**Background**

The buyer supplies control sets to a large maker of model helicopters, under a contract that is renewed each year. It needs a digital high-voltage servo of standard size for the swashplate of machines in the 550 to 800 class. Pilots reverse the controls hard and often. After a crash they want to renew the gears at the field and fly on.

**Goals**

- 2.26 N·m stall torque at 8.4 V, usually through a 20 mm arm, and 0.6 N·m sustained.
- 1,090°/s at 8.4 V (0.055 s per 60°).
- 90° of travel each way. If control is lost, the output must not run on by more than 10°.
- No more than 0.7° of free play at the output.
- A gear set that the owner can change with hand tools.

**Constraints**

- 20,000 servos a year.
- Mass up to 80 g with lead and plug.
- The body drops into a frame opening of 40.5 x 20.5 mm. It is held by four M2.5 screws in rubber grommets, on 49 x 10 mm centres.
- Up to 28 mm below the frame's mounting face and 20 mm above it.
- Arms have the standard 25-tooth spline, 5.9 mm over the teeth, and an M3 screw.
- Supply of 7.4 to 8.4 V from the receiver, through a three-way servo plug at 2.54 mm pitch.
- Outdoor use from -20 to +60 °C, with dust and vibration. No water rating is asked for.
- The maker is a gear-cutting and moulding works. Its finest hob is module 0.3 and its smallest reamer is 2 mm.

---

Sizes are in mm. Heights are from the servo's underside.

## What the swashplate asks

**1. Load cases.** Stall on a 20 mm arm is 2.26 / 0.020 = 113 N at the top of the shaft. The arm may point anywhere, so this force can add to the gear force in either bearing. The steady case is 0.6 N·m. Full speed is 1,090 / 6 = 182 rpm at the output.

## Power inside a 20 mm width

**2. A brushless motor, standing upright.** Brushes would wear quickly under constant reversal at this current. A motor lying along the case would need a crown gear to turn the drive upward. Upright, a 17 x 18 motor leaves a 1.4 wall each side, and every gear axis is parallel.

**3. Winding and current limit.** At 4,700 rpm/V the motor gives 60 / (2π x 4,700) = 2.03 mN·m per amp, or 18.3 mN·m at 9 A. At 8.4 V it would run at 39,500 rpm without friction; the rating needs 181.7 x 198.7 = 36,100.

**4. Heat.** Steady work at 2.4 A puts 2.4² x 0.4 = 2.3 W into the winding, and stall puts in 32 W. The controller therefore cuts back after 0.6 s of blocking. By then 3.9 g of copper has warmed by about 19 J / 1.5 J/K = 13 K. The magnet is samarium-cobalt, which stands heat well.

**5. An aluminium middle case as heat sink.** A plastic one would insulate the motor. Heat-conducting silicone fills the 0.1 gap round the motor. Seven grooves, 0.4 deep, add about a quarter to the outer surface.

## 199:1 in a space one wheel wide

**6. Four spur stages.** The last wheel has 33 teeth of module 0.5 and is 17.1 across, which nearly fills the width. With a 10-tooth pinion it gives 3.3:1. In a three-stage train the other two would have to give 7.8:1 each. Even at module 0.3 that is a 78-tooth wheel, 23.4 across its pitch circle, and it doesn't fit.

| Stage | Teeth | Module | Centres | Wheel face |
|---|---|---|---|---|
| 1 | 10:43 | 0.3 | 7.95 | 1 |
| 2 | 12:48 | 0.3 | 9 | 1.5 |
| 3 | 10:35 | 0.4 | 9 | 2.5 |
| 4 | 10:33 | 0.5 | 10.75 | 4.4 |

The second stage has 12 pinion teeth because the pinion runs on a 2 mm pin. Ten would leave 0.23 of steel between root and bore; twelve leave 0.5.

**7. Two pins, gears stacked in zigzag.** Gears 1 and 3 share the centre pin, and gear 2 stands on a short one. The short pin is 1.05 from the motor's axis, so it can't reach the deck's floor. It stands in a tower that roofs the motor pinion, and gear 2 is a hollow drum turning round that tower.

**8. Teeth and pins at stall.** The last mesh carries 2,260 / 8.25 = 274 N. With a form factor of about 0.3, the pinion's root sees 274 / (4.4 x 0.5 x 0.3) = 415 MPa. Carburised 16MnCr5 endures about 430 one way but only about 300 reversed; steady work gives 110. The two meshes of gear 3 push the centre pin the same way, with 274 + 109 = 383 N. Taken in the middle of a 10.4 span, that bends it at 383 x 10.4 / 4 / 0.785 = 1,270 MPa, so both pins are hardened bearing steel. How many reversed stalls the teeth and pins last has to be worked out from flight loads.

## Holding the output shaft and the gear centres

**9. A bearing on each side of the last mesh.** The tooth force is 274 / cos 20° = 292 N, and the bearings are 15.45 apart.

- Upper: (292 x 8.45 + 113 x 21.5) / 15.45 = 317 N, against a static rating of about 440 N. This is an open 686, 3.5 wide; a shielded one is 5 wide and would raise the cover.
- Lower: (292 x 7 + 113 x 6.05) / 15.45 = 177 N, against about 218 N, in an MR106.

**10. A separate die-cast deck.** A floor in the middle case would mean milling it from solid, since an extruded section runs straight through. The A380 deck carries the motor, both pins, the lower bearing and the sensor. A plastic deck loses at the travel stops: stall presses 2,260 / 6.1 = 370 N on one of them, about 110 MPa.

**11. Gear, shaft, spline and stop lug in one piece.** The spline's pitch equals about module 0.22 (5.5 / 25), finer than the hob. The blank is therefore metal injection moulded in stainless 420, and only its gear teeth are hobbed. The lug meets the deck at 95° each way.

## Knowing the angle

**12. A potentiometer under the shaft.** A magnetic sensor has no track to wear, but would sit 18.7 from the axis of the motor's magnet and need shielding. The potentiometer is piloted in line with the lower bearing. An acetal coupler, tight at both ends, drives it without play. Its track does wear, and its life under constant reversal has to be tested.

## Closing, mounting and wiring

**13. Covers in PBT-GF30.** It takes up hardly any water, so the bearing and bush seats keep their size in damp air; their grip after creep at +60 °C is still to be tested. The tabs are on the top cover, with open 4.3 holes on 49 x 10. An O-ring over the upper bearing keeps dust out and grease in.

**14. Board and lead.** The board lies under the motor, whose terminals pass straight through it, so there are no motor wires. Foam in the bottom cover holds it on the case's lands. The lead leaves through a rubber grommet low on the end, which lets the servo tilt into the frame lead first.

## Making

- **Middle case:** 6061-T6 extrusion, sawn, milled at its ends and seats, anodised, then grooved. The motor bore is extruded at 16.4 and cut to 17.2.
- **Covers:** injection moulded. The top cover's seats are milled in one set-up, because the gear centres need 0.05 and the mould holds 0.1.
- **Deck:** die-cast. Rim, bearing seat and pin holes are machined together.
- **Wheels and pinions:** 16MnCr5, turned, hobbed, carburised and ground, then pressed together. Pinion bores are reamed.
- **Output gear:** moulded, tapped, hobbed, hardened, ground on its journals.
- **Motor pinion and pin bushes:** turned brass; the pinion is then hobbed.
- **Coupler and grommet:** moulded in acetal and NBR.
- **Board and pad:** FR4 with its parts reflowed; die-cut foam.
- **Bought:** motor, potentiometer, bearings, pins, O-ring, screws, connectors.

## Assembly and service

1. Press the pinions into their wheels, the motor pinion on to the motor's shaft, and the coupler into the output gear.
2. Press the lower bearing and pins into the deck; screw the motor and potentiometer under it.
3. Coat the motor with silicone and lower the deck into the case.
4. Fit gear 1, gear 2, the output gear, then gear 3, with grease.
5. Lower the top cover, with its bushes, O-ring and bearing, over the spline.
6. Solder the lead to the board, plug in the sensor, seat the board and grommet, and solder the motor's terminals.
7. Add the bottom cover and four 2 x 28 screws from below.

To change gears, the owner takes out the four screws and lifts the top cover. Gears 3 and 2 lift off their pins by hand. The bearings' inner rings slide on the output shaft, but its coupler must also be pulled off the potentiometer's tight shaft. Only then can gear 1, which lies partly under the output gear, lift off.

The motor pinion can't be reached this way. A lower half, ready-built from bottom cover to deck, is therefore sold as a spare: the same four screws release the old one, and the gears and top cover go on to the new.

## Check against the brief

| Target | Verdict |
|---|---|
| 2.26 N·m stall | To be tested: 18.3 mN·m x 198.7 = 3.64 N·m, so the gears must pass 62%; the estimate is 63%. That margin is too thin to rely on: if the test falls short, the 9 A limit must rise and the heat be worked out again |
| 0.6 N·m sustained | To be tested, at the same efficiency and in +60 °C air |
| 1,090°/s | To be tested: friction may take 8.6% of the free speed |
| ±90°, overrun up to 10° | To be tested: the stops stand at ±95° and are sized for stall, but a hit at full speed loads them harder; that blow must be worked out from the rotor's inertia before release |
| Play up to 0.7° | To be tested: teeth give 0.26°, about 0.6° with pins and bearings |
| Gears changed by hand | Met for gears 2 and 3; open for the output gear, and for gear 1 under it, until the coupler's pull-off force is measured; missed for the motor pinion, which is pressed on and shut in under the deck's tower. The spare lower half renews it, but costs far more than a gear set, so the buyer must say before release whether that will do |
| 80 g | To be tested: about 70 g without the lead, which adds about 6 g |
| Frame and height | Met: 20 x 40 body in 20.5 x 40.5, 4.3 holes on 49 x 10, 24.5 (of 28) below and 18 (of 20) above the mounting face; tilting the lead end past the frame is tight, and to be tested |
| Spline, M3 screw, plug | Met: 25 teeth, 5.9 over them; M3 thread; three ways at 2.54 |
| 7.4 to 8.4 V | To be tested, once the controller has its firmware; at 7.4 V the free speed is at most 1,050°/s |
| -20 to +60 °C, dust, vibration | To be tested; the case joints have no gasket, and must get one if dust enters |
| 20,000 a year | Not shown: eight hobbed gears each make 160,000, whose machine hours have to be worked out |
| Hob 0.3, reamer 2 | Met for the hob, with modules 0.3 to 0.5; open for the deck's 1.98 pin holes and the motor pinion's 1.45 bore, which need a finer reamer or another process |

Trade-offs I accept:

- The lower bearing has only 1.2 in hand at stall.
- Reamed bores cost some play that honed ones would save.
- The case wall is 0.75 where grooves pass the screw channels.

One weak spot I don't accept: the motor's protection rests on controller firmware that is still to be written, and if it fails, a blocked motor can draw 8.4 / 0.4 = 21 A and catch fire. Before release the board needs a guard circuit that limits the current and cuts it back to 2.4 A without the firmware's help, yet never cuts in during normal flying. Its current limit, its delay and its room on the board have to be worked out, the first two from currents measured in flight. The board in the model still lacks this circuit.

design.py (build123d, millimetres) builds the pieces and their assembly, and ends with product, the parts list, where each made piece names the folder of its shop programs. Its other words: bodies: what moves as one, the first standing still; joins: how the copies of a body hold; joints: a tree, each at 0 in the pose drawn; flexible: thin and springy; stops: copies that meet at the end of a range; couples: gears, screws, belts and cables; cables: drawn only; order: each copy with the way it comes from, and how far; show: about six seconds of the product at work; part_of: the larger machine; in_place: wound, tied or threaded where it sits; yearly: how many are made in a year; spec: the ratings, loads, sizes and flows of such a product; drives: what moves each axis; tools: tool points with their payload; tolerances: datums, sizes and fits that matter, by piece. Part 1 of 2:

FILE: design.py
"""Standard-size high-voltage brushless servo: four spur stages, 199:1, 2.26 N m at 8.4 V.

z runs up the output shaft and y along the case, with the lead at +y. Covers, case and deck share
one datum, the middle of the servo's underside; every other piece has an origin of its own.
"""
import functools
import math
from collections import namedtuple

from build123d import *


# ---------------------------------------------------------------- body
WIDTH, LENGTH, HEIGHT = 20, 40, 39
BASE_Z, SEAM_Z = 2.5, 24.5  # lower and upper joint of the middle case
DRAFT, CAST_DRAFT = 0.6, 2  # of the mouldings, and of the die casting
LEAD_IN = 0.3
ROOT_R = 0.3  # inside corners of the mouldings

# ---------------------------------------------------------------- gear train
# thinned: the tooth's share of the backlash, which is 0.26 degrees at the output, and 0.6 with the play of pins and bearings
Teeth = namedtuple("Teeth", "module count shift thinned")
MOTOR_PINION, WHEEL_1 = Teeth(0.3, 10, 0.4, 0.01), Teeth(0.3, 43, -0.4, 0.05)
PINION_1, WHEEL_2 = Teeth(0.3, 12, 0.3, 0.01), Teeth(0.3, 48, -0.3, 0.04)
PINION_2, WHEEL_3 = Teeth(0.4, 10, 0.4, 0.01), Teeth(0.4, 35, -0.4, 0.02)
PINION_3, WHEEL_4 = Teeth(0.5, 10, 0.4, 0.01), Teeth(0.5, 33, -0.4, 0.01)
PRESSURE_ANGLE = 20


def centres(a, b):
    return a.module * (a.count + b.count) / 2


def tip_d(teeth):
    return teeth.module * (teeth.count + 2 + 2 * teeth.shift)


OUT_Y = 9.75
CENTRE_Y = OUT_Y - centres(PINION_3, WHEEL_4)
SHORT_Y = CENTRE_Y - centres(PINION_2, WHEEL_3)
MOTOR_Y = CENTRE_Y - centres(MOTOR_PINION, WHEEL_1)
END_PLAY = 0.05
TIP_ROOM = 0.25

FACE_1, FACE_2, FACE_3, FACE_4 = 1, 1.5, 2.5, 4.4  # widths of the wheels
STUB_1, STUB_2, STUB_3 = 3.7, 4.4, 5.5  # each pinion's teeth are cut down to this and pressed into its wheel
GRIP_1, GRIP_2, GRIP_3 = 0.022, 0.025, 0.035  # ground h6 in H6, pressed dry; the loosest pair still holds the stall torque
PINION_1_H, PINION_2_H, PINION_3_H, MOTOR_PINION_H = 1.95, 2.95, 4.7, 2.2  # full teeth
PINION_1_EDGE = 0.5  # the first pinion's teeth are chamfered where they pass under the output gear's tips
STUB_PROUD = 0.1  # the third pinion's stub is gear 3's upper thrust face
DRUM_D, DRUM_BORE, DRUM_H, DRUM_ROOF = 9.8, 7.3, 6.1, 2  # gear 2's hollow hub
DISH_D, DISH_DEPTH = 10.5, 0.4  # recess in wheel 3
GEAR_EDGE = 0.15
PIN_D = 2
FAST_BORE, GEAR_BORE = 2.03, 2.025  # gear 1, and gears 2 and 3, before the wheel's grip closes them; the grinder takes no bore under 3, so they are reamed and not honed
CENTRE_PIN_L, SHORT_PIN_L, PIN_GRIP, PIN_DRILL = 14.8, 9.8, 0.02, 1.8  # needle rollers, pressed into the deck
BUSH_D, BUSH_H, BUSH_BORE, BUSH_PRESS, BUSH_PROUD = 5, 2.6, 2.01, 0.04, 0.1  # knurled outside; 215 N at stall is 20 MPa on the cover

# ---------------------------------------------------------------- gear deck
DECK_Z, DECK_FLOOR, DECK_TOP, DECK_RIM, CAST_R = 21.2, 1.4, 26, 1.2, 0.4
DECK_FOOT, FOOT_INSET = 1, 0.2  # under the die's parting the rim is set back, and leads the deck into the case
REBATE_W, REBATE_L, REBATE_CUT, REBATE_R = 17.6, 37.6, 4.9, 1.8  # eight-sided seat of the deck
DECK_PLAY, DECK_NIP, REBATE_EDGE = 0.03, 0.03, 0.2  # milled faces: play a side, and what the top cover presses the rim
TOWER_D, CENTRE_BOSS_D, CENTRE_BOSS_H = 6.8, 5, 0.6
PINION_ROOM_D, PINION_ROOM_Z = 4.3, 25.1  # round the motor pinion
HOUSING_D, HOUSING_FLOOR, HOUSING_MOUTH = 13, 1.2, 1  # the lower bearing's housing hangs under the floor
STOP_INSIDE, STOP_OUTSIDE, STOP_L, STOP_Z = 5.15, 8.7, 3.5, 25.8  # the two travel stops, from the output's axis

# heights in the gear room
FLOOR_Z = DECK_Z + DECK_FLOOR
WHEEL_1_Z = FLOOR_Z + CENTRE_BOSS_H + END_PLAY
PINION_3_Z = WHEEL_1_Z + FACE_1 + PINION_1_H + END_PLAY
WHEEL_3_Z = PINION_3_Z + PINION_3_H
WHEEL_2_Z = WHEEL_1_Z + FACE_1 + TIP_ROOM
PINION_2_Z = WHEEL_2_Z + DRUM_H - DRUM_ROOF
TOWER_Z = PINION_2_Z - END_PLAY
MOTOR_PINION_Z = WHEEL_1_Z + FACE_1 + 0.4 - MOTOR_PINION_H
BUSH_Z = WHEEL_3_Z + FACE_3 + STUB_PROUD + END_PLAY
SHORT_PIN_Z = DECK_Z + CENTRE_PIN_L - SHORT_PIN_L
OUTPUT_Z = DECK_TOP + TIP_ROOM

# ---------------------------------------------------------------- output
# race: the radial thickness of a ring. The last mesh lies between the two bearings. At stall, with 113 N on the arm,
# the upper one bears 320 N of its static 440, and the lower one 180 N of its 218.
Bearing = namedtuple("Bearing", "bore outside width race")
UPPER, LOWER = Bearing(6, 13, 3.5, 1), Bearing(6, 10, 3, 0.45)  # 686 in its open width (618/6; the shielded one is 5 wide) and MR106
UPPER_Z, LOWER_Z, SHAFT_PLAY = BUSH_Z + BUSH_PROUD, 18.5, 0.1  # each outer ring stands on a shoulder; the shaft has end play between the inner ones
DECK_GRIP, COVER_GRIP, SLIDE = 0.008, 0.04, 0.005  # outer rings are pressed in and inner rings slide on, so the gears lift out
RELIEF_D, RELIEF = 9, 0.15  # keeps the cover off the upper bearing's inner ring
SPLINE_TEETH, SPLINE_D, SPLINE_ROOT, SPLINE_H, SPLINE_TOP = 25, 5.9, 5.1, 4.2, 42.5  # the standard 25T servo spline
SPLINE_LAND, SPLINE_EDGE = 0.12, 0.25
OUTPUT_H, OUTPUT_TAIL = SPLINE_TOP - OUTPUT_Z, OUTPUT_Z - LOWER_Z
SHOULDER_D, WEB_D, WEB_DEPTH, HOLLOW_D, HOLLOW_H = 6.6, 12, 2, 3, 5  # the gear is dished and its shaft cored
ARM_THREAD, ARM_PITCH, ARM_THREAD_L, ARM_DRILL_L = 3, 0.5, 6, 7.6  # M3 for the arm's screw
MOUTH_D, MOUTH_H = 3.5, 0.5
COUPLER_D, COUPLER_FLAT, COUPLER_SEAT_H, COUPLER_ROOM_D, COUPLER_ROOM_H = 4.2, 1.7, 2.5, 4.5, 4.3  # its keyed seat in the shaft, behind a wider bore
COUPLER_H, COUPLER_GRIP = 5.5, 0.05  # tight inside and outside
COUPLER_BAND = [-0.036, 0.036]  # limits of both fits, inside the grip: play here would be lost motion in the feedback
COUPLER_Z = LOWER_Z + COUPLER_ROOM_H + COUPLER_SEAT_H - COUPLER_H
LUG_W, LUG_R, LUG_H = 3, 7.2, 3.1  # stop lug under the gear; 370 N at stall is 110 MPa on the deck's stop
TRAVEL, OVERRUN = 90, 5  # driven each way from neutral, and on to the stop; the motor brakes from full speed in 2 degrees
SEAL_CORD, SEAL_GROOVE_D, SEAL_GROOVE_H = 0.8, 7.3, 1.15  # squeezed 19%, the groove 67% full; it keeps dust out and grease in
# The greased O-ring, 5.7 inside in its groove, comes down over the spline on to the journal. Both have a lead-in to ISO 3601-2.
SEAL_LEAD_ANGLE, SEAL_LEAD_H, SEAL_LEAD_R = 20, 0.7, 0.5  # the journal's cone starts at 5.5 and lies in the cover's hole; the teeth run out into it
SPLINE_LEAD_H = 0.5  # the teeth's tips are eased at the same angle
SEAL_LEAD_SLOPE = math.tan(math.radians(SEAL_LEAD_ANGLE))

# ---------------------------------------------------------------- top cover
COVER_CORNER, COVER_EDGE = 1.9, 1.2
LEDGE_Z, HUMP_Z, HUMP_BLEND = 31.5, 37, 0.8
HUMP_END, HUMP_KNEE_Z, FACET_KNEE_Z = -16.5, 33, 33.7  # where the end slope and the side facets meet the upright walls
CROWN_END, CROWN_HALF, FACET_START = -13.5, 7, 6  # the flat top narrows from FACET_START to CROWN_END
STEP_1_D, STEP_1_Z, STEP_2_D, STEP_EDGE, STEP_BLEND = 14.6, 38, 11.4, 0.35, 0.3
SHAFT_HOLE = 6.2
TAB_SPAN, TAB_T, TAB_CORNER, TAB_BLEND = 53.6, 2.5, 2, 0.4
MOUNT_W, MOUNT_L, MOUNT_D, MOUNT_SLOT = 10, 49, 4.3, 2.2  # standard servo mounting, 49 x 10
RIB_T, RIB_H, RIB_END, RIB_EDGE = 1.2, 3.2, 26.2, 0.3
COVER_WALL, CORE_WALL = 1.25, 1.7
MOTOR_END_R = 8  # gear room round the short pin
BOSS_WALL, BRACE_T, SEAT_MOUTH = 1.1, 0.9, 0.2  # bosses of the bearing and the bushes, the ribs that brace them, and their lead-in

# ---------------------------------------------------------------- middle case
CASE_CHAMFER, CASE_WALL = 1.2, 1.5
GROOVES, GROOVE_Z, GROOVE_PITCH, GROOVE_W, GROOVE_DEPTH = 7, 7.7, 2.3, 1, 0.4
CAVITY_Y, CAVITY_R = 0.9, 1  # sensor room, from the web to the end wall
MOTOR_BORE, MOTOR_CORE, BORE_EDGE = 17.2, 16.4, 0.15  # as bored, as extruded, and its lead-in
BOARD_ROOM_W, BOARD_ROOM_Z = 15.4, 3.4  # over the board's copper; its bare edges bear on the lands beside it
LAND_Y, LAND_L = 11, 2  # two ribs in the sensor room end in such lands
SCREW_W, SCREW_L, SCREW_CLEAR, CHANNEL_SLOT = 15.3, 35.3, 2.4, 1.7
CASE_SCREW_D, CASE_SCREW_L, CASE_PILOT, CASE_PILOT_Z = 2, 28, 1.7, 30.4

# ---------------------------------------------------------------- bottom cover
BASE_FLOOR, BASE_FLANGE, BASE_EDGE = 0.8, 0.8, 0.9
HEAD_ROOM_R = 2.4  # corners cut back for the screw heads
BELLY_L = 36.8  # the deep part of the cover stops short of the ends
BASE_ROOM_L, BASE_CUT, LIP_L, LIP_H, LIP_PLAY = 34.8, 5.4, 4.4, 0.7, 0.1
CRADLE_W, CRADLE_ROOM = 9.2, 7  # the grommet's lower half lies in the cover's end
PAD_W, PAD_L, PAD_T, PAD_Y = 16, 3, 2, 6.4  # foam, squeezed 30%: it covers the lead's joints and holds the board on its lands

# ---------------------------------------------------------------- motor, sensor and board
MOTOR_D, MOTOR_L, MOTOR_SHAFT = 17, 18, 1.5
MOTOR_KV, MOTOR_OHMS, RATED_AMPS, PEAK_AMPS = 4700, 0.4, 2.4, 9  # wound for full speed and torque at 7.4 V; the controller limits its current
MOTOR_Z = DECK_Z - MOTOR_L
PILOT_D, PILOT_H, PILOT_PLAY = 5, 1, 0.02  # its nose is located in the deck, which carries its mating gear
MOTOR_SCREWS = [(x, -1) for x in (-5.6, 5.6)]  # from its axis; off centre, so it goes on one way only
SMALL_SCREW, SMALL_PITCH, SMALL_CLEAR, MOTOR_SCREW_L, POT_SCREW_L = 1.6, 0.35, 1.7, 3, 4  # M1.6
MOTOR_PINION_BORE = 1.45  # the shaft's end is knurled, and drawn plain
CAN_WALL, CAN_FRONT, CAN_EDGE, CAN_BOSS_D, CAN_BOSS_H, CAP_H = 0.5, 1.5, 0.4, 3.2, 1.7, 1
ANVIL_D = 2  # through this hole the press backs the shaft while the pinion goes on
STACK_Z, STACK_H, STACK_BORE, SLOTS, MAGNET_D = 5.2, 9.5, 7, 6, 6.6
MOTOR_BEARING = Bearing(MOTOR_SHAFT, 4, 1.2, 0.3)
TERMINAL_D, HALL_PIN_D, TERMINAL_L = 0.8, 0.4, 1.5
TERMINALS = [(x, 4.4) for x in (-4.2, 0, 4.2)]  # phases, from the motor's axis
HALL_PINS = [(k * 1.27, -6) for k in range(-2, 3)]
POT_D, POT_H, POT_SHAFT, POT_FLAT, POT_SHAFT_H = 9.4, 4.5, 2.5, 0.8, 5.2
POT_PILOT_D, POT_PILOT_H, POT_PLAY = 9, 0.6, 0.03  # it is located in line with the lower bearing
POT_EARS = [(0, y) for y in (-6.6, 6.6)]
POT_EAR_D, POT_EAR_T, POT_THREAD_L, POT_DRILL_L = 3.4, 1.2, 3.5, 4.2
POT_Z = LOWER_Z - HOUSING_FLOOR
POT_TAGS = [(x, -3.2) for x in (-2, 0, 2)]  # ground, wiper, 3.3 V
POT_TAG_L = 2
POT_TAG_Z = POT_Z - POT_H - POT_TAG_L
CORE_D, LAY_R, CORE_BEND, WIRE_D, WIRE_BEND = 1.3, 0.76, 4.2, 0.8, 2.5  # the lead's cores and the potentiometer's wires, with their bends
LOOP_X, LOOP_Y, LOOP_RADII = -3, 12.4, (2.5, 3.35, 4.2)  # a loop in its wires lets the plug come out of the case
BOARD_W, BOARD_L, BOARD_T, BOARD_CUT, BOARD_Z = 17, 34, 0.8, 5, 2.2
BOARD_END, BOARD_TOP = 16, BOARD_Z + BOARD_T  # it stops short of the grommet
LEAD_HOLES = [(k * 2.54 - 0.6, 7.3) for k in (-1, 0, 1)]  # signal, plus, ground
LEAD_DRILL, TERMINAL_DRILL, HALL_DRILL = 1.1, 1, 0.6
SOCKET_X, SOCKET_Y = 4.75, 8.5
SOCKET_T, SOCKET_W, SOCKET_H, SOCKET_FLOOR, SOCKET_PITCH = 2.9, 5, 4.25, 1.3, 1  # JST SH, three ways, top entry
MATE_T, MATE_NOSE_T, MATE_W, MATED_H, MATE_GRIP = 2.8, 1.9, 4, 6.3, 0.04  # its plug, held by friction

# ---------------------------------------------------------------- lead
LEAD_D = 3.4
NECK_W, NECK_H, NECK_SQUEEZE = 5.2, 5, 0.2  # the notch squeezes the grommet on to the lead
LEAD_Z = BASE_FLOOR + NECK_H / 2  # so low that the servo tilts into a frame's 40.5 x 20.5 opening
GROMMET_L, GROMMET_TIP_R, GROMMET_LIP, GROMMET_FLANGE = 9, 2.2, 0.8, 1
PLUG_L, PLUG_W, PLUG_T, PLUG_PITCH = 14, 8, 2.7, 2.54  # JR (universal) three-way servo plug
COLLAR_L, COLLAR_T = 3.2, 3.1
CONTACT_L, CONTACT_W = 11.5, 1.7
BOOT_L, BOOT_WALL = 18, 0.3
PLUG_PLACE = Location((-16.4, 43.2, 4.3)) * Rot(0, 0, 28) * Rot(27, 0, 0)
BOOT_TAIL = (-BOOT_L, -1.5, 2.6)
TIE_R, TIE_W, TIE_T, TIE_WIRE, TIE_TURNS, TIE_PITCH = 4.8, 3.6, 0.3, 1.3, 1.45, 3.8
TIE_PLACE = Location((-34.1, 26.3, 5.7)) * Rot(0, 0, 36) * Rot(0, 90, 0)
NECK_Y = LENGTH / 2 - CASE_WALL
LEAD_WAY = [(0, NECK_Y, LEAD_Z), (0, 28.5, LEAD_Z), (-0.8, 31.6, LEAD_Z), (-3.5, 34.2, LEAD_Z), (-7.1, 35.8, 3.2), (-12.8, 36.5, 3.1), (-21, 34.1, 2.8),
            (-31, 29.7, 2.6), (-43, 26, 2.5), (-52.9, 23.2, 2.5), (-59.6, 20.1, 2.3), (-64, 16.2, 2), (-65.2, 11.6, 1.8), (-63.2, 8.2, 1.8),
            (-59, 8, 1.8), (-52, 11.8, 2), (-43, 18.5, 2.5), (-36, 23.5, 3.2), (-29.4, 27.1, 4.6), (-20, 30.7, 7.2), (-12.8, 33.1, 9.5),
            (-8.1, 36.6, 11), (-6.5, 41.6, 12), (-9, 46, 12.5), (-14.1, 47, 12.8), (-20, 43.4, 12.8), (-26.3, 35.7, 12), (-30.2, 30, 9.5),
            (-33.3, 25.6, 7.8), (-37.6, 19.8, 6.8), (-43.2, 12.1, 5), (-46.7, 5.1, 3.5), (-49.1, -1.4, 2.5), (-52.2, -5.6, 3.5), (-57.1, -7, 6),
            (-60.8, -4.4, 8.5), (-61.5, 1.2, 10), (-58.1, 7.8, 10.2), (-50.6, 15.4, 9.4), (-41.8, 22.9, 8), (-35, 29, 6.3)]
STICKER_W, STICKER_Z, STICKER_H, STICKER_T, STICKER_R = 13, 1.9, 3.8, 0.08, 0.6

UP = (Align.CENTER, Align.CENTER, Align.MIN)


def level(z):
    return Plane.XY.offset(z)


def under(z):
    """The level z seen from below, for what is drawn downward."""
    return Plane((0, 0, z), x_dir=(-1, 0, 0), z_dir=(0, 0, -1))


def at_level(builder, z):
    """The edges that lie at height z."""
    return builder.edges().filter_by_position(Axis.Z, z - 0.001, z + 0.001)


def root_edges(builder, z):
    """The edges round whatever stands on the face at height z."""
    return [edge for face in builder.faces().filter_by(Plane.XY).filter_by_position(Axis.Z, z - 0.001, z + 0.001) for wire in face.inner_wires() for edge in wire.edges()]


def screw_places():
    return [(sx * SCREW_W / 2, sy * SCREW_L / 2) for sx in (-1, 1) for sy in (-1, 1)]


def octagon(width, length, cut, radius=0):
    """A rectangle with its corners cut off at 45 degrees."""
    with BuildSketch(mode=Mode.PRIVATE) as outline:
        Rectangle(width, length)
        chamfer(outline.vertices(), cut)
        if radius:
            fillet(outline.vertices(), radius)
    return outline.sketch


def rebate_cut(width):
    """The corners of a narrower seat lie on the same diagonals."""
    return REBATE_CUT - (REBATE_W - width) / 2


def rebate(inset=0, width=REBATE_W):
    """The deck's seat, or an outline parallel to it."""
    return octagon(width - 2 * inset, REBATE_L - 2 * inset, rebate_cut(width) - inset * (2 - math.sqrt(2)), REBATE_R - inset)


def keyed(diameter, flat):
    """A circle with one flat, that far from its centre."""
    with BuildSketch(mode=Mode.PRIVATE) as outline:
        Circle(diameter / 2)
        with Locations((flat, 0)):
            Rectangle(diameter, diameter, align=(Align.MIN, Align.CENTER), mode=Mode.SUBTRACT)
    return outline.sketch


def turned(points):
    """The solid that a list of (radius, z) makes about the z axis."""
    with BuildPart(mode=Mode.PRIVATE) as solid:
        with BuildSketch(Plane.XZ):
            Polygon(*points, align=None)
        revolve(axis=Axis.Z)
    return solid.part


def bore(diameter, height, from_top, edge=GEAR_EDGE):
    """A through bore with a lead-in at the end where its partner enters."""
    r, (mouth, far, way) = diameter / 2, (height, 0, -1) if from_top else (0, height, 1)
    return turned([(0, mouth), (r + edge, mouth), (r, mouth + way * edge), (r, far), (0, far)])


@functools.cache
def involute(teeth):
    """Outline of a spur gear, with a tooth on +x."""
    m, count, shift, thinned = teeth
    angle = math.radians(PRESSURE_ANGLE)
    pitch, tip = m * count / 2, tip_d(teeth) / 2
    base, root = pitch * math.cos(angle), tip - 2.25 * m
    foot = max(base, root + 0.15 * m)
    radii = [foot + (tip - foot) * (k / 4) ** 1.5 for k in range(5)]

    def half(r):
        roll = math.acos(min(base / r, 1))
        return (m * (math.pi / 2 + 2 * shift * math.tan(angle)) - thinned) / (2 * pitch) + math.tan(angle) - angle - math.tan(roll) + roll

    def at(r, turn):
        return Vector(r * math.cos(turn), r * math.sin(turn))

    edges = []
    for k in range(count):
        middle, following = 2 * math.pi * k / count, 2 * math.pi * (k + 1) / count
        edges += [Edge.make_spline([at(r, middle - half(r)) for r in radii]),
                  Edge.make_three_point_arc(at(tip, middle - half(tip)), at(tip, middle), at(tip, middle + half(tip))),
                  Edge.make_spline([at(r, middle + half(r)) for r in reversed(radii)]),
                  Edge.make_three_point_arc(at(foot, middle + half(foot)), at(root, (middle + following) / 2), at(foot, following - half(foot)))]
    return Face(Wire(edges))


# ================================================================ case
def slopes(inset=0):
    """The hump's end slope and its two side facets, with their normals pointing out."""
    side = WIDTH / 2 - 0.1
    planes = [Plane((0, CROWN_END, HUMP_Z), z_dir=(0, HUMP_KNEE_Z - HUMP_Z, CROWN_END - HUMP_END))]
    for s in (1, -1):
        a, b, c = Vector(s * side, FACET_START, HUMP_Z), Vector(s * CROWN_HALF, CROWN_END, HUMP_Z), Vector(s * side, HUMP_END, FACET_KNEE_Z)
        planes.append(Plane(a, z_dir=(b - a).cross(c - a) * s))
    return [plane.offset(-inset) for plane in planes]


@functools.cache
def cover_skin():
    """The top cover's outside, as one solid."""
    half = WIDTH / 2
    with BuildPart(mode=Mode.PRIVATE) as hump:
        with BuildSketch(level(SEAM_Z)):
            with BuildLine():
                Polyline((-half, OUT_Y), (-half, HUMP_END), (half, HUMP_END), (half, OUT_Y))
                ThreePointArc((half, OUT_Y), (0, OUT_Y + half), (-half, OUT_Y))
            make_face()
        extrude(amount=HUMP_Z - SEAM_Z, taper=DRAFT)
        for plane in slopes():
            split(bisect_by=plane, keep=Keep.BOTTOM)
        fillet([e for e in hump.edges() if e.center().Z > SEAM_Z + 1 and abs(e.center().Y - OUT_Y) > 0.01], COVER_EDGE)
        for diameter, foot, top in ((STEP_1_D, HUMP_Z, STEP_1_Z), (STEP_2_D, STEP_1_Z, HEIGHT)):
            with BuildSketch(level(foot)), Locations((0, OUT_Y)):
                Circle(diameter / 2)
            extrude(amount=top - foot, taper=DRAFT)
            fillet(hump.edges().group_by(Axis.Z)[-1], STEP_EDGE)
            fillet(root_edges(hump, foot), STEP_BLEND)
    with BuildPart(mode=Mode.PRIVATE) as skin:
        with BuildSketch(level(SEAM_Z)):
            RectangleRounded(WIDTH, LENGTH, COVER_CORNER)
        extrude(amount=LEDGE_Z - SEAM_Z, taper=DRAFT)
        fillet(skin.edges().group_by(Axis.Z)[-1], COVER_EDGE)
        # mounting tabs, blended into the body and trimmed to its sides
        with BuildSketch(level(SEAM_Z)):
            Rectangle(2 * WIDTH, 2 * LENGTH)
        extrude(amount=TAB_T)
        fillet(root_edges(skin, SEAM_Z + TAB_T), TAB_BLEND)
        with BuildSketch(level(SEAM_Z)):
            RectangleRounded(WIDTH, TAB_SPAN, TAB_CORNER)
            with GridLocations(MOUNT_W, MOUNT_L, 2, 2):
                Circle(MOUNT_D / 2, mode=Mode.SUBTRACT)
            with GridLocations(MOUNT_W, TAB_SPAN, 2, 2):
                Rectangle(MOUNT_SLOT, TAB_SPAN - MOUNT_L, mode=Mode.SUBTRACT)
        extrude(amount=LEDGE_Z - SEAM_Z + 1, taper=DRAFT, mode=Mode.INTERSECT)
        # the hump blends into both ledges; one half is blended and mirrored
        add(hump.part)
        split(bisect_by=Plane.YZ, keep=Keep.BOTTOM)
        on_ledge = at_level(skin, LEDGE_Z)
        fillet([e for e in on_ledge.filter_by(Axis.X) if abs(e.center().Y - HUMP_END) < 0.2] + [e for e in on_ledge.filter_by(GeomType.CIRCLE) if e.radius > COVER_CORNER], HUMP_BLEND)
        mirror(about=Plane.YZ)
        # a rib on each tab
        for s in (1, -1):
            with BuildPart() as rib:
                with BuildSketch(level(SEAM_Z + TAB_T - RIB_EDGE)), Locations((0, s * (RIB_END + LENGTH / 2) / 2)):
                    Rectangle(RIB_T, RIB_END - LENGTH / 2 + 2)
                extrude(amount=RIB_H + RIB_EDGE, taper=DRAFT)
                split(bisect_by=Plane((0, s * RIB_END, SEAM_Z + TAB_T), z_dir=(0, s * RIB_H, RIB_END - LENGTH / 2 - 0.3)), keep=Keep.BOTTOM)
                fillet([e for e in rib.edges() if e.center().Z > SEAM_Z + TAB_T and abs(e.center().X) > RIB_EDGE and abs(e.center().Y) > LENGTH / 2 - 0.9], RIB_EDGE)
    return skin.part


def seat_mouth(radius, stock):
    """The moulded lead-in of a seat in the top cover, as (radius, z) from the axis."""
    return [(0, UPPER_Z), (radius + SEAT_MOUTH, UPPER_Z), (radius - stock, UPPER_Z + 2 * (SEAT_MOUTH + stock))]


@functools.cache
def cover_room(stock=0):
    """All that is hollow in the top cover. Its seats are moulded with stock and milled in one set-up."""
    roof = HUMP_Z - COVER_WALL
    with BuildPart(mode=Mode.PRIVATE) as room:
        radius = tip_d(WHEEL_4) / 2 + TIP_ROOM + 0.05
        lean = math.asin((radius - MOTOR_END_R) / (OUT_Y - SHORT_Y))
        wide, narrow = [Vector(0, y) + Vector(math.cos(lean), -math.sin(lean)) * r for y, r in ((OUT_Y, radius), (SHORT_Y, MOTOR_END_R))]
        with BuildSketch(level(SEAM_Z)):
            with BuildLine():
                Line(narrow, wide)
                ThreePointArc(wide, (0, OUT_Y + radius), (-wide.X, wide.Y))
                Line((-wide.X, wide.Y), (-narrow.X, narrow.Y))
                ThreePointArc((-narrow.X, narrow.Y), (0, SHORT_Y - MOTOR_END_R), narrow)
            make_face()
        extrude(amount=roof - SEAM_Z, taper=DRAFT)
        for plane in slopes(COVER_WALL):
            split(bisect_by=plane, keep=Keep.BOTTOM)
        fillet([e for e in room.edges() if e.start_point().Z > DECK_TOP + 1 and e.end_point().Z > DECK_TOP + 1], ROOT_R)
        # the hump's square corners are cored out
        with BuildPart():
            with BuildSketch(level(SEAM_Z)), Locations((0, HUMP_END + COVER_WALL)):
                RectangleRounded(WIDTH - 2 * CORE_WALL, 8, 2, align=(Align.CENTER, Align.MIN))
            extrude(amount=roof - SEAM_Z - ROOT_R, taper=DRAFT)
            for plane in slopes(COVER_WALL + ROOT_R):
                split(bisect_by=plane, keep=Keep.BOTTOM)
        # under the ledge
        with BuildSketch(level(roof)), Locations((0, HUMP_END + COVER_WALL + 0.1)):
            Rectangle(WIDTH, WIDTH, align=(Align.CENTER, Align.MAX))
        extrude(amount=LEDGE_Z - COVER_WALL - roof, taper=DRAFT, mode=Mode.SUBTRACT)
        # bosses for the bearing and the two bushes, braced to each other and to the walls
        with BuildSketch(level(roof)):
            for y, seat in ((OUT_Y, UPPER.outside), (CENTRE_Y, BUSH_D), (SHORT_Y, BUSH_D)):
                with Locations((0, y)):
                    Circle(seat / 2 + BOSS_WALL)
                    Rectangle(WIDTH, BRACE_T)
            Rectangle(BRACE_T, LENGTH)
        extrude(amount=UPPER_Z - roof, taper=DRAFT, mode=Mode.SUBTRACT)
        # seats of the bushes, the bearing and the O-ring
        bush, floor = (BUSH_D - BUSH_PRESS) / 2, BUSH_Z + BUSH_H - stock
        with Locations((0, CENTRE_Y), (0, SHORT_Y)):
            add(turned([*seat_mouth(bush, stock), (bush - stock, floor), (0, floor)]))
        seat, relief, groove, hole = (UPPER.outside - COVER_GRIP) / 2, RELIEF_D / 2 - stock, SEAL_GROOVE_D / 2 - stock, SHAFT_HOLE / 2
        shoulder, top, lip = (UPPER_Z + UPPER.width + above - stock for above in (0, RELIEF, SEAL_GROOVE_H))
        with Locations((0, OUT_Y)):
            add(turned([*seat_mouth(seat, stock), (seat - stock, shoulder), (relief, shoulder), (relief, top), (groove, top),
                        (groove, lip), (hole, lip), (hole, HEIGHT), (0, HEIGHT)]))
        # the deck's rim goes in here
        with BuildSketch(level(SEAM_Z)):
            add(rebate(stock))
        extrude(amount=DECK_TOP - DECK_NIP - stock - SEAM_Z)
        if not stock:
            with BuildSketch(level(SEAM_Z)):
                add(rebate(-REBATE_EDGE))
            extrude(amount=REBATE_EDGE, taper=45)
        with BuildSketch(level(SEAM_Z)), Locations(*screw_places()):
            Circle(CASE_PILOT / 2)
        extrude(amount=CASE_PILOT_Z - SEAM_Z, taper=DRAFT / 2)
    return room.part


def make_top_cover():
    with BuildPart() as cover:
        add(cover_skin())
        add(cover_room(), mode=Mode.SUBTRACT)
    return cover.part


def case_voids():
    """The hollows of the extruded section: motor bore, sensor room and four open screw channels."""
    inner_w, inner_l = WIDTH - 2 * CASE_WALL, LENGTH - 2 * CASE_WALL
    with BuildSketch(mode=Mode.PRIVATE) as voids:
        add(octagon(inner_w, inner_l, REBATE_CUT))
        with Locations((0, CAVITY_Y)):
            Rectangle(WIDTH, LENGTH, align=(Align.CENTER, Align.MAX), mode=Mode.SUBTRACT)
        fillet(voids.vertices(), CAVITY_R)
        with Locations((0, LAND_Y)), GridLocations(WIDTH, 0, 2, 1):
            RectangleRounded(WIDTH - BOARD_ROOM_W, LAND_L, ROOT_R, mode=Mode.SUBTRACT)
        with Locations((0, MOTOR_Y)):
            Circle(MOTOR_CORE / 2)
        for x, y in screw_places():
            with Locations(Location((x, y), math.degrees(math.atan2(-math.copysign(1, y), -math.copysign(1, x))))):
                Circle(SCREW_CLEAR / 2)
                Rectangle(4, CHANNEL_SLOT, align=(Align.MIN, Align.CENTER))
    return voids.sketch


def groove_levels():
    return [GROOVE_Z - GROOVE_W / 2 + k * GROOVE_PITCH for k in range(GROOVES)]


def make_middle_case():
    with BuildPart() as case:
        with BuildSketch(level(BASE_Z)):
            add(octagon(WIDTH, LENGTH, CASE_CHAMFER))
            add(case_voids(), mode=Mode.SUBTRACT)
        extrude(amount=SEAM_Z - BASE_Z)
        with BuildSketch(*[level(z) for z in groove_levels()]):
            Rectangle(WIDTH + 2, LENGTH + 2)
            add(octagon(WIDTH - 2 * GROOVE_DEPTH, LENGTH - 2 * GROOVE_DEPTH, CASE_CHAMFER - GROOVE_DEPTH * (2 - math.sqrt(2))), mode=Mode.SUBTRACT)
        extrude(amount=GROOVE_W, mode=Mode.SUBTRACT)
        # seats of the deck and the motor
        with BuildSketch(level(DECK_Z)):
            add(rebate())
        extrude(amount=SEAM_Z - DECK_Z, mode=Mode.SUBTRACT)
        with BuildSketch(level(SEAM_Z)):
            add(rebate(-REBATE_EDGE))
        extrude(amount=-REBATE_EDGE, taper=45, mode=Mode.SUBTRACT)
        with Locations((0, MOTOR_Y, BASE_Z)):
            add(bore(MOTOR_BORE, DECK_Z - BASE_Z, True, BORE_EDGE), mode=Mode.SUBTRACT)
        # seat of the board, and room for its copper and the bottom cover's lips; notch for the grommet
        for width, top in ((REBATE_W, BOARD_TOP), (BOARD_ROOM_W, BOARD_ROOM_Z)):
            with BuildSketch(level(BASE_Z)):
                add(rebate(0, width))
            extrude(amount=top - BASE_Z, mode=Mode.SUBTRACT)
        with Locations((0, LENGTH / 2, LEAD_Z)):
            Box(NECK_W, 4 * CASE_WALL, NECK_H, mode=Mode.SUBTRACT)
    return case.part


def base_skin():
    """The bottom cover's outside, up to the joint."""
    with BuildPart(mode=Mode.PRIVATE) as skin:
        with BuildSketch(level(BASE_Z)):
            Rectangle(WIDTH, BELLY_L)
        extrude(amount=-BASE_Z, taper=DRAFT)
        fillet(skin.edges().group_by(Axis.Z)[0], BASE_EDGE)
        with BuildSketch(level(BASE_Z)):
            add(octagon(WIDTH, LENGTH, CASE_CHAMFER))
        extrude(amount=-BASE_FLANGE, taper=DRAFT)
        with BuildSketch(level(BASE_Z)), Locations((0, LENGTH / 2)):
            Rectangle(CRADLE_W, LENGTH / 4, align=(Align.CENTER, Align.MAX))
        extrude(amount=-BASE_Z, taper=DRAFT)
        # the corners are cut back for the screw heads
        with BuildSketch(level(BASE_Z - BASE_FLANGE)):
            with GridLocations(SCREW_W + 2 * HEAD_ROOM_R, SCREW_L + 2 * HEAD_ROOM_R, 2, 2):
                RectangleRounded(4 * HEAD_ROOM_R, 4 * HEAD_ROOM_R, HEAD_ROOM_R)
        extrude(amount=-BASE_Z, taper=-DRAFT, mode=Mode.SUBTRACT)
        with Locations(*screw_places()):
            Cylinder(SCREW_CLEAR / 2, BASE_Z, align=UP, mode=Mode.SUBTRACT)
    return skin.part


def make_bottom_cover():
    with BuildPart() as cover:
        add(base_skin())
        with BuildSketch(level(BASE_Z)):
            add(octagon(REBATE_W, BASE_ROOM_L, BASE_CUT, REBATE_R))
        extrude(amount=BASE_FLOOR - BASE_Z, taper=DRAFT, mode=Mode.SUBTRACT)
        fillet(at_level(cover, BASE_FLOOR), ROOT_R)
        # cradle for the grommet's neck and flange
        with BuildSketch(level(BASE_FLOOR)), Locations((0, NECK_Y)):
            Rectangle(NECK_W, 4 * CASE_WALL)
            Rectangle(CRADLE_ROOM, 2 * CASE_WALL, align=(Align.CENTER, Align.MAX))
        extrude(amount=BASE_Z - BASE_FLOOR, taper=-DRAFT, mode=Mode.SUBTRACT)
        # four lips locate it in the case
        with BuildSketch(level(BASE_Z)):
            add(rebate(LIP_PLAY, BOARD_ROOM_W))
            add(octagon(REBATE_W, BASE_ROOM_L, BASE_CUT, REBATE_R), mode=Mode.SUBTRACT)
            with BuildSketch(mode=Mode.INTERSECT):
                for x, y in screw_places():
                    with Locations((x, y)):
                        Rectangle(8, LIP_L, rotation=math.copysign(45, x * y))
        extrude(amount=LIP_H, taper=5)
    return cover.part


def housing_bore(stock=0):
    """Lead-in and seat of the lower bearing, and the potentiometer's pilot. With stock it is the die's drafted pin."""
    lean = math.tan(math.radians(CAST_DRAFT))
    cored, mouth, shoulder = lean if stock else 0, LOWER.outside / 2 + LEAD_IN, LOWER_Z + stock
    seat, pilot = (LOWER.outside - DECK_GRIP) / 2 - stock, POT_PILOT_D / 2 - stock
    throat = FLOOR_Z - HOUSING_MOUTH * (mouth - seat) / LEAD_IN
    return Pos(0, OUT_Y) * turned([(0, DECK_TOP), (mouth + lean * (DECK_TOP - FLOOR_Z), DECK_TOP), (mouth, FLOOR_Z), (seat, throat), (seat - cored * (throat - shoulder), shoulder),
                                   (pilot, shoulder), (pilot - cored * (shoulder - POT_Z), POT_Z), (0, POT_Z)])


def deck_casting(stock=0):
    """The deck without its bores. Rim, tower and boss are cast with stock."""
    parting, lean = DECK_Z + DECK_FOOT, math.tan(math.radians(CAST_DRAFT))
    with BuildPart(mode=Mode.PRIVATE) as deck:
        with BuildSketch(level(parting)):
            add(rebate(DECK_PLAY - stock))
        extrude(amount=DECK_TOP + stock - parting, taper=CAST_DRAFT if stock else 0)
        with BuildSketch(under(parting)):
            add(rebate(FOOT_INSET))
        extrude(amount=DECK_FOOT, taper=CAST_DRAFT)
        with BuildSketch(level(FLOOR_Z)):
            add(rebate(DECK_RIM))
        extrude(amount=DECK_TOP + stock - FLOOR_Z, taper=-1.5 * CAST_DRAFT, mode=Mode.SUBTRACT)
        # the tower roofs the motor pinion and carries the short pin; gear 1 runs past its flat
        with BuildSketch(level(FLOOR_Z)) as tower:
            with Locations(Location((0, SHORT_Y), 90)):
                add(keyed(TOWER_D, CENTRE_Y - SHORT_Y - tip_d(WHEEL_1) / 2 - TIP_ROOM))
            fillet(tower.vertices().group_by(Axis.Y)[-1], CAST_R)
        extrude(amount=TOWER_Z + stock - FLOOR_Z, taper=CAST_DRAFT)
        with BuildSketch(level(FLOOR_Z)), Locations((0, CENTRE_Y)):
            Circle(CENTRE_BOSS_D / 2)
        extrude(amount=CENTRE_BOSS_H + stock, taper=CAST_DRAFT)
        # each stop's face lies flat against the gear's lug
        flank = LUG_W / 2 - lean * (OUTPUT_Z - FLOOR_Z)
        with BuildSketch(level(FLOOR_Z)):
            for way in (1, -1):
                with Locations(Location((0, OUT_Y), 90 + way * (TRAVEL + OVERRUN))), Locations((STOP_INSIDE, way * (flank + STOP_L / 2))):
                    RectangleRounded(STOP_OUTSIDE - STOP_INSIDE, STOP_L, ROOT_R, align=(Align.MIN, Align.CENTER))
        extrude(amount=STOP_Z - FLOOR_Z, taper=CAST_DRAFT)
        fillet(at_level(deck, FLOOR_Z), CAST_R)
        # housing of the lower bearing, with the bosses of the potentiometer's screws
        with BuildSketch(under(DECK_Z)):
            with Locations((0, OUT_Y)):
                Circle(HOUSING_D / 2)
                with Locations(*POT_EARS):
                    Circle(POT_EAR_D / 2)
            make_hull()
        extrude(amount=DECK_Z - POT_Z, taper=CAST_DRAFT)
        fillet(root_edges(deck, DECK_Z), CAST_R)
    return deck.part


def make_gear_deck():
    """A die casting that carries motor, pins, lower bearing, stops and potentiometer. Every seat is machined, which holds the gears' centres."""
    pin, thread, core, pilot, room = (PIN_D - PIN_GRIP) / 2, SMALL_SCREW / 2, (SMALL_SCREW - SMALL_PITCH) / 2, PILOT_D / 2, PINION_ROOM_D / 2
    with BuildPart() as deck:
        add(deck_casting())
        add(housing_bore(), mode=Mode.SUBTRACT)
        # holes of the two pins; the short one stands on a step
        with Locations((0, CENTRE_Y, DECK_Z)):
            add(bore(2 * pin, DECK_FLOOR + CENTRE_BOSS_H, True), mode=Mode.SUBTRACT)
        with Locations((0, SHORT_Y, SHORT_PIN_Z)):
            add(bore(2 * pin, TOWER_Z - SHORT_PIN_Z, True), mode=Mode.SUBTRACT)
            Cylinder(PIN_DRILL / 2, 2 * (SHORT_PIN_Z - PINION_ROOM_Z), mode=Mode.SUBTRACT)
        # pilot of the motor, room for its pinion, and its two screws
        with Locations((0, MOTOR_Y, DECK_Z)):
            deep, roof = PILOT_H + 2 * END_PLAY, PINION_ROOM_Z - DECK_Z
            add(turned([(0, 0), (pilot + GEAR_EDGE, 0), (pilot, GEAR_EDGE), (pilot, deep), (room, deep), (room, roof), (0, roof)]), mode=Mode.SUBTRACT)
            with Locations(*MOTOR_SCREWS):
                Cylinder(SMALL_CLEAR / 2, DECK_FLOOR + CAST_R, align=UP, mode=Mode.SUBTRACT)
        with Locations((0, OUT_Y, POT_Z)), Locations(*POT_EARS):
            add(turned([(0, 0), (thread, 0), (thread, POT_THREAD_L), (core, POT_THREAD_L), (core, POT_DRILL_L), (0, POT_DRILL_L + 0.23)]), mode=Mode.SUBTRACT)
    return deck.part


# ================================================================ gears
def pinion(teeth, height, stub_d, stub_h, hole, edge=0):
    """Full teeth over a stub of cut-down teeth. edge: the chamfer on their free ends."""
    with BuildPart() as part:
        extrude(involute(teeth), stub_h + height, dir=(0, 0, 1))
        r, wide = stub_d / 2, tip_d(teeth)
        add(turned([(r - GEAR_EDGE, 0), (wide, 0), (wide, stub_h), (r, stub_h), (r, GEAR_EDGE)]), mode=Mode.SUBTRACT)
        if edge:
            tip, top = tip_d(teeth) / 2, stub_h + height
            add(turned([(tip - edge, top), (tip + edge, top), (tip + edge, top - 2 * edge)]), mode=Mode.SUBTRACT)
        add(bore(hole, stub_h + height, False), mode=Mode.SUBTRACT)
    return part.part


def make_pinion_1():
    return pinion(PINION_1, PINION_1_H, STUB_1, FACE_1, FAST_BORE, PINION_1_EDGE)


def make_pinion_2():
    return pinion(PINION_2, PINION_2_H, STUB_2, DRUM_ROOF, GEAR_BORE)


def make_pinion_3():
    return pinion(PINION_3, PINION_3_H, STUB_3, FACE_3 + STUB_PROUD, GEAR_BORE)


def make_motor_pinion():
    with BuildPart() as part:
        extrude(involute(MOTOR_PINION), MOTOR_PINION_H, dir=(0, 0, 1))
        add(bore(MOTOR_PINION_BORE, MOTOR_PINION_H, False), mode=Mode.SUBTRACT)
    return part.part


def make_wheel_1():
    with BuildPart() as wheel:
        extrude(involute(WHEEL_1), FACE_1, dir=(0, 0, 1))
        add(bore(STUB_1 - GRIP_1, FACE_1, True), mode=Mode.SUBTRACT)
    return wheel.part


def make_wheel_2():
    with BuildPart() as wheel:
        extrude(involute(WHEEL_2), FACE_2, dir=(0, 0, 1))
        Cylinder(DRUM_D / 2, DRUM_H, align=UP)
        Cylinder(DRUM_BORE / 2, DRUM_H - DRUM_ROOF, align=UP, mode=Mode.SUBTRACT)
        add(bore(STUB_2 - GRIP_2, DRUM_H, True), mode=Mode.SUBTRACT)
    return wheel.part


def make_wheel_3():
    with BuildPart() as wheel:
        extrude(involute(WHEEL_3), FACE_3, dir=(0, 0, 1))
        with Locations((0, 0, FACE_3 - DISH_DEPTH)):
            Cylinder(DISH_D / 2, DISH_DEPTH, align=UP, mode=Mode.SUBTRACT)
        add(bore(STUB_3 - GRIP_3, FACE_3, False), mode=Mode.SUBTRACT)
    return wheel.part


def spline(taper=0):
    """The 25 serrations, with their top edge broken and their tips eased for the O-ring."""
    step, foot = 360 / SPLINE_TEETH, OUTPUT_H - SPLINE_H
    land = math.degrees(SPLINE_LAND / SPLINE_D)
    corners = [Vector(d / 2, 0).rotate(Axis.Z, k * step + turn) for k in range(SPLINE_TEETH)
               for d, turn in ((SPLINE_D, -land), (SPLINE_D, land), (SPLINE_ROOT, step / 2 - land), (SPLINE_ROOT, step / 2 + land))]
    with BuildPart(mode=Mode.PRIVATE) as part:
        with BuildSketch(level(foot)):
            Polygon(*corners, align=None)
        extrude(amount=SPLINE_H, taper=taper)
        r = SPLINE_D / 2
        add(turned([(r - SPLINE_EDGE, OUTPUT_H), (r + 1, OUTPUT_H), (r + 1, OUTPUT_H - (SPLINE_EDGE + 1) * math.tan(math.radians(30)))]), mode=Mode.SUBTRACT)
        start = r - SPLINE_LEAD_H * SEAL_LEAD_SLOPE
        add(turned([(start, OUTPUT_H), (r + 1, OUTPUT_H), (r + 1, OUTPUT_H - (r + 1 - start) / SEAL_LEAD_SLOPE)]), mode=Mode.SUBTRACT)
    return part.part


def stop_lug():
    """It hangs under the gear on +x, inside the teeth's roots."""
    with BuildPart(mode=Mode.PRIVATE) as lug:
        with BuildSketch() as outline:
            Rectangle(2 * LUG_R, LUG_W, align=(Align.MIN, Align.CENTER))
            Circle(LUG_R, mode=Mode.INTERSECT)
            fillet(outline.vertices().group_by(Axis.X)[-1], ROOT_R)
        extrude(amount=-LUG_H, taper=CAST_DRAFT)
    return lug.part


def output_dish():
    with BuildPart(mode=Mode.PRIVATE) as dish:
        with BuildSketch(level(FACE_4)):
            Circle(WEB_D / 2)
            Circle(SHOULDER_D / 2, mode=Mode.SUBTRACT)
        extrude(amount=-WEB_DEPTH, taper=DRAFT)
        fillet(at_level(dish, FACE_4 - WEB_DEPTH), 2 * ROOT_R)
    return dish.part


def output_hollow():
    """From the shaft's lower end: room for the coupler's free end, a cone into its keyed seat, and the cored middle."""
    room, seat = COUPLER_ROOM_D / 2, COUPLER_ROOM_H - OUTPUT_TAIL
    with BuildPart(mode=Mode.PRIVATE) as hollow:
        add(turned([(0, -OUTPUT_TAIL), (room, -OUTPUT_TAIL), (room, seat - LEAD_IN), (COUPLER_D / 2, seat), (0, seat)]))
        with BuildSketch(level(seat)):
            add(keyed(COUPLER_D, COUPLER_FLAT))
        extrude(amount=COUPLER_SEAT_H)
        with BuildSketch(level(seat + COUPLER_SEAT_H)):
            Circle(HOLLOW_D / 2)
        extrude(amount=HOLLOW_H - seat - COUPLER_SEAT_H, taper=DRAFT)
    return hollow.part


def make_output_gear():
    """Gear, shaft and stop lug in one piece. Its spline is finer than any hob, so the blank is metal injection moulded."""
    upper, lower, foot = UPPER_Z - SHAFT_PLAY - OUTPUT_Z, LOWER.width - OUTPUT_TAIL, OUTPUT_H - SPLINE_H
    hub, journal, thread, core = SHOULDER_D / 2, (UPPER.bore - SLIDE) / 2, ARM_THREAD / 2, (ARM_THREAD - ARM_PITCH) / 2
    with BuildPart() as gear:
        extrude(involute(WHEEL_4), FACE_4, dir=(0, 0, 1))
        add(turned([(0, -OUTPUT_TAIL), (journal - LEAD_IN / 2, -OUTPUT_TAIL), (journal, LEAD_IN - OUTPUT_TAIL), (journal, lower), (hub, lower),
                    (hub, upper), (journal, upper), (journal, foot), (journal - SEAL_LEAD_H * SEAL_LEAD_SLOPE, foot + SEAL_LEAD_H), (0, foot + SEAL_LEAD_H)]))
        fillet(at_level(gear, foot).filter_by(GeomType.CIRCLE), SEAL_LEAD_R)
        add(spline())
        add(stop_lug())
        add(output_dish(), mode=Mode.SUBTRACT)
        add(output_hollow(), mode=Mode.SUBTRACT)
        # thread for the arm's screw
        add(turned([(0, OUTPUT_H), (MOUTH_D / 2, OUTPUT_H), (MOUTH_D / 2, OUTPUT_H - MOUTH_H), (thread, OUTPUT_H - MOUTH_H - (MOUTH_D / 2 - thread)), (thread, OUTPUT_H - ARM_THREAD_L),
                    (core, OUTPUT_H - ARM_THREAD_L), (core, OUTPUT_H - ARM_DRILL_L), (0, OUTPUT_H - ARM_DRILL_L - 0.45)]), mode=Mode.SUBTRACT)
    return gear.part


def make_pin_bush():
    with BuildPart() as bush:
        Cylinder(BUSH_D / 2, BUSH_H, align=UP)
        chamfer(bush.edges().group_by(Axis.Z)[0], GEAR_EDGE)
        add(bore(BUSH_BORE, BUSH_H, True), mode=Mode.SUBTRACT)
    return bush.part

def coupler_bore():
    """The flatted hole for the potentiometer's shaft, with a funnel at its lower end."""
    with BuildPart(mode=Mode.PRIVATE) as hole:
        with BuildSketch():
            add(keyed(POT_SHAFT - COUPLER_GRIP, POT_FLAT - COUPLER_GRIP / 2))
        extrude(amount=COUPLER_H)
        with BuildSketch():
            add(keyed(POT_SHAFT - COUPLER_GRIP + 2 * LEAD_IN, POT_FLAT - COUPLER_GRIP / 2 + LEAD_IN))
        extrude(amount=LEAD_IN, taper=45)
    return hole.part


def make_coupler():
    """Acetal, keyed and tight at both ends. It winds up 0.02 degrees under the wiper's drag, and its free end takes up run-out."""
    with BuildPart() as coupler:
        with BuildSketch():
            add(keyed(COUPLER_D + COUPLER_GRIP, COUPLER_FLAT + COUPLER_GRIP / 2))
        extrude(amount=COUPLER_H)
        chamfer(coupler.edges().group_by(Axis.Z)[-1], LEAD_IN)
        add(coupler_bore(), mode=Mode.SUBTRACT)
    return coupler.part


# ================================================================ electrics and soft pieces
def board_holes():
    """(x, y, drill) of every wire and terminal hole."""
    return ([(x, y, LEAD_DRILL) for x, y in LEAD_HOLES]
            + [(x, MOTOR_Y + y, TERMINAL_DRILL) for x, y in TERMINALS] + [(x, MOTOR_Y + y, HALL_DRILL) for x, y in HALL_PINS])


def make_control_board():
    with BuildPart() as board:
        with BuildSketch():
            add(octagon(BOARD_W, BOARD_L, BOARD_CUT))
            with Locations((0, BOARD_END)):
                Rectangle(BOARD_W, BOARD_CUT, align=(Align.CENTER, Align.MIN), mode=Mode.SUBTRACT)
            for x, y, drill in board_holes():
                with Locations((x, y)):
                    Circle(drill / 2, mode=Mode.SUBTRACT)
        extrude(amount=BOARD_T)
    return board.part


def make_insulating_pad():
    """Self-adhesive foam, drawn at its free thickness."""
    with BuildPart() as pad:
        Box(PAD_W, PAD_L, PAD_T, align=UP)
    return pad.part


def grommet_skin():
    """z runs out along the lead from the case's end face; its lips stand at the sides only."""
    wide = NECK_W + 2 * GROMMET_LIP
    with BuildPart(mode=Mode.PRIVATE) as skin:
        with BuildSketch():
            RectangleRounded(wide, NECK_H, 1)
        with BuildSketch(level(GROMMET_L)):
            RectangleRounded(NECK_H, NECK_H, GROMMET_TIP_R)
        loft()
        with Locations((0, 0, -CASE_WALL)):
            Box(NECK_W + 2 * NECK_SQUEEZE, NECK_H + 2 * NECK_SQUEEZE, CASE_WALL, align=UP)
        with BuildSketch(level(-CASE_WALL)):
            Rectangle(wide, NECK_H)
        extrude(amount=-GROMMET_FLANGE)
    return skin.part


def make_grommet():
    with BuildPart() as grommet:
        add(grommet_skin())
        Cylinder(LEAD_D / 2, 3 * GROMMET_L, mode=Mode.SUBTRACT)
    return grommet.part


# ================================================================ bought parts
def dowel(diameter, length):
    with BuildPart() as pin:
        Cylinder(diameter / 2, length, align=UP)
        chamfer(pin.edges().filter_by(GeomType.CIRCLE), diameter / 10)
    return pin.part


def make_centre_pin():
    return dowel(PIN_D, CENTRE_PIN_L)


def make_short_pin():
    return dowel(PIN_D, SHORT_PIN_L)


def inner_ring(size):
    with BuildPart() as ring:
        Cylinder(size.bore / 2 + size.race, size.width, align=UP)
        Cylinder(size.bore / 2, size.width, align=UP, mode=Mode.SUBTRACT)
    return ring.part


def outer_ring(size):
    """Its balls, cage and any shields are drawn as part of it."""
    inside, race, outside, sunk = size.bore / 2 + size.race + 0.03, size.outside / 2 - size.race, size.outside / 2, 0.15
    return turned([(inside, sunk), (race, sunk), (race, 0), (outside, 0), (outside, size.width), (race, size.width),
                   (race, size.width - sunk), (inside, size.width - sunk)])


def make_shaft_seal():
    with BuildPart() as ring:
        Torus((UPPER.bore + SEAL_CORD) / 2, SEAL_CORD / 2)
    return ring.part


def tapping_screw(d, length):
    head, high = 0.95 * d, 0.83 * d
    with BuildPart() as screw:
        add(turned([(0, -length), (0.1 * d, -length), (d / 2, 0.8 * d - length), (d / 2, 0), (head, 0), (head, 0.58 * high), (0.68 * head, high), (0, high)]))
        with Locations((0, 0, high)), PolarLocations(0, 2, angular_range=180):
            Box(d, d / 4, d, mode=Mode.SUBTRACT)
    return screw.part


def pan_screw(d, length):
    """ISO 7045, with a cross recess."""
    high, tip = 0.81 * d, 0.12 * d
    with BuildPart() as screw:
        add(turned([(0, -length), (d / 2 - tip, -length), (d / 2, tip - length), (d / 2, 0), (d, 0), (d, 0.45 * high), (0.62 * d, high), (0, high)]))
        with Locations((0, 0, high)), PolarLocations(0, 2, angular_range=180):
            Box(d, d / 4, d, mode=Mode.SUBTRACT)
    return screw.part


def make_motor_can():
    r, inside, nose, pocket = MOTOR_D / 2, MOTOR_D / 2 - CAN_WALL, (PILOT_D - PILOT_PLAY) / 2, MOTOR_BEARING.outside / 2
    roof, top, hole = MOTOR_L - CAN_FRONT, MOTOR_L + PILOT_H, MOTOR_SHAFT / 2 + 0.1
    with BuildPart() as can:
        add(turned([(inside, CAP_H), (r - CAN_EDGE, CAP_H), (r, CAP_H + CAN_EDGE), (r, MOTOR_L - CAN_EDGE), (r - CAN_EDGE, MOTOR_L), (nose, MOTOR_L),
                    (nose, top - GEAR_EDGE), (nose - GEAR_EDGE, top), (hole, top), (hole, roof + MOTOR_BEARING.width), (pocket, roof + MOTOR_BEARING.width),
                    (pocket, roof), (pocket + 1, roof), (pocket + 1, MOTOR_L - CAN_WALL), (inside, MOTOR_L - CAN_WALL)]))
        with Locations((0, 0, MOTOR_L - CAN_BOSS_H)), Locations(*MOTOR_SCREWS):
            Cylinder(CAN_BOSS_D / 2, CAN_BOSS_H, align=UP)
            Cylinder(SMALL_SCREW / 2, CAN_BOSS_H, align=UP, mode=Mode.SUBTRACT)
    return can.part


def make_motor_end_cap():
    with BuildPart() as cap:
        Cylinder(MOTOR_D / 2 - CAN_WALL, 2 * CAP_H, align=UP)
        with Locations((0, 0, 2 * CAP_H - MOTOR_BEARING.width)):
            Cylinder(MOTOR_BEARING.outside / 2, MOTOR_BEARING.width, align=UP, mode=Mode.SUBTRACT)
        for places, d in ((TERMINALS, TERMINAL_D), (HALL_PINS, HALL_PIN_D), ([(0, 0)], ANVIL_D)):
            with Locations(*places):
                Cylinder(d / 2, 2 * CAP_H, align=UP, mode=Mode.SUBTRACT)
    return cap.part


def make_motor_sensor_board():
    """Three Hall sensors under the magnet's edge, and their five pins."""
    with BuildPart() as board:
        with BuildSketch(level(2 * CAP_H)):
            Circle(MOTOR_D / 2 - CAN_WALL - 0.2)
            Circle(MOTOR_BEARING.outside / 2, mode=Mode.SUBTRACT)
            with Locations(*TERMINALS):
                Circle(TERMINAL_D, mode=Mode.SUBTRACT)
        extrude(amount=0.5)
        with Locations((0, 0, 2 * CAP_H + 0.5)), PolarLocations(2.8, 3, 30):
            Box(1.3, 2, 0.7, align=UP)
        with Locations((0, 0, -TERMINAL_L)), Locations(*HALL_PINS):
            Cylinder(HALL_PIN_D / 2, TERMINAL_L + 2 * CAP_H, align=UP)
    return board.part


def make_motor_stator():
    """Laminations with six wound teeth."""
    yoke = MOTOR_D / 2 - CAN_WALL
    with BuildPart() as stack:
        with BuildSketch(level(STACK_Z)):
            Circle(yoke)
            Circle(yoke - 1, mode=Mode.SUBTRACT)
            Circle(STACK_BORE / 2 + 0.5)
            with PolarLocations(0, SLOTS):
                Rectangle(yoke - 0.5, 1.6, align=(Align.MIN, Align.CENTER))
            with PolarLocations(STACK_BORE / 2, SLOTS, 180 / SLOTS):
                Rectangle(2, 0.8, mode=Mode.SUBTRACT)
            Circle(STACK_BORE / 2, mode=Mode.SUBTRACT)
        extrude(amount=STACK_H)
    return stack.part


def make_motor_winding():
    """Six coils, the ring of their cross-overs and the three phase terminals."""
    with BuildPart() as winding:
        with Locations((0, 0, STACK_Z + STACK_H / 2)), PolarLocations(5.3, SLOTS):
            Box(2.4, 4, STACK_H + 2.4)
            Box(2.4, 1.6, STACK_H, mode=Mode.SUBTRACT)
        with BuildSketch(level(STACK_Z - 1.6)):
            Circle(6.6)
            Circle(3.9, mode=Mode.SUBTRACT)
        extrude(amount=0.6)
        with Locations((0, 0, -TERMINAL_L)), Locations(*TERMINALS):
            Cylinder(TERMINAL_D / 2, TERMINAL_L + STACK_Z - 1.2, align=UP)
    return winding.part


def make_motor_bearing():
    with BuildPart() as bearing:
        Cylinder(MOTOR_BEARING.outside / 2, MOTOR_BEARING.width, align=UP)
        Cylinder(MOTOR_BEARING.bore / 2 + 0.015, MOTOR_BEARING.width, align=UP, mode=Mode.SUBTRACT)
    return bearing.part


def make_motor_rotor():
    """Shaft, two thrust collars and a four-pole magnet."""
    shaft, magnet, collar = MOTOR_SHAFT / 2, MAGNET_D / 2, 1.1
    low, high, top = 2 * CAP_H + END_PLAY, MOTOR_L - CAN_FRONT - END_PLAY, MOTOR_PINION_Z + MOTOR_PINION_H - MOTOR_Z
    return turned([(0, CAP_H), (shaft, CAP_H), (shaft, low), (collar, low), (collar, STACK_Z - 1.5), (magnet, STACK_Z - 1.5), (magnet, STACK_Z + STACK_H), (collar, STACK_Z + STACK_H),
                   (collar, high), (shaft, high), (shaft, top - GEAR_EDGE), (shaft - GEAR_EDGE, top), (0, top)])
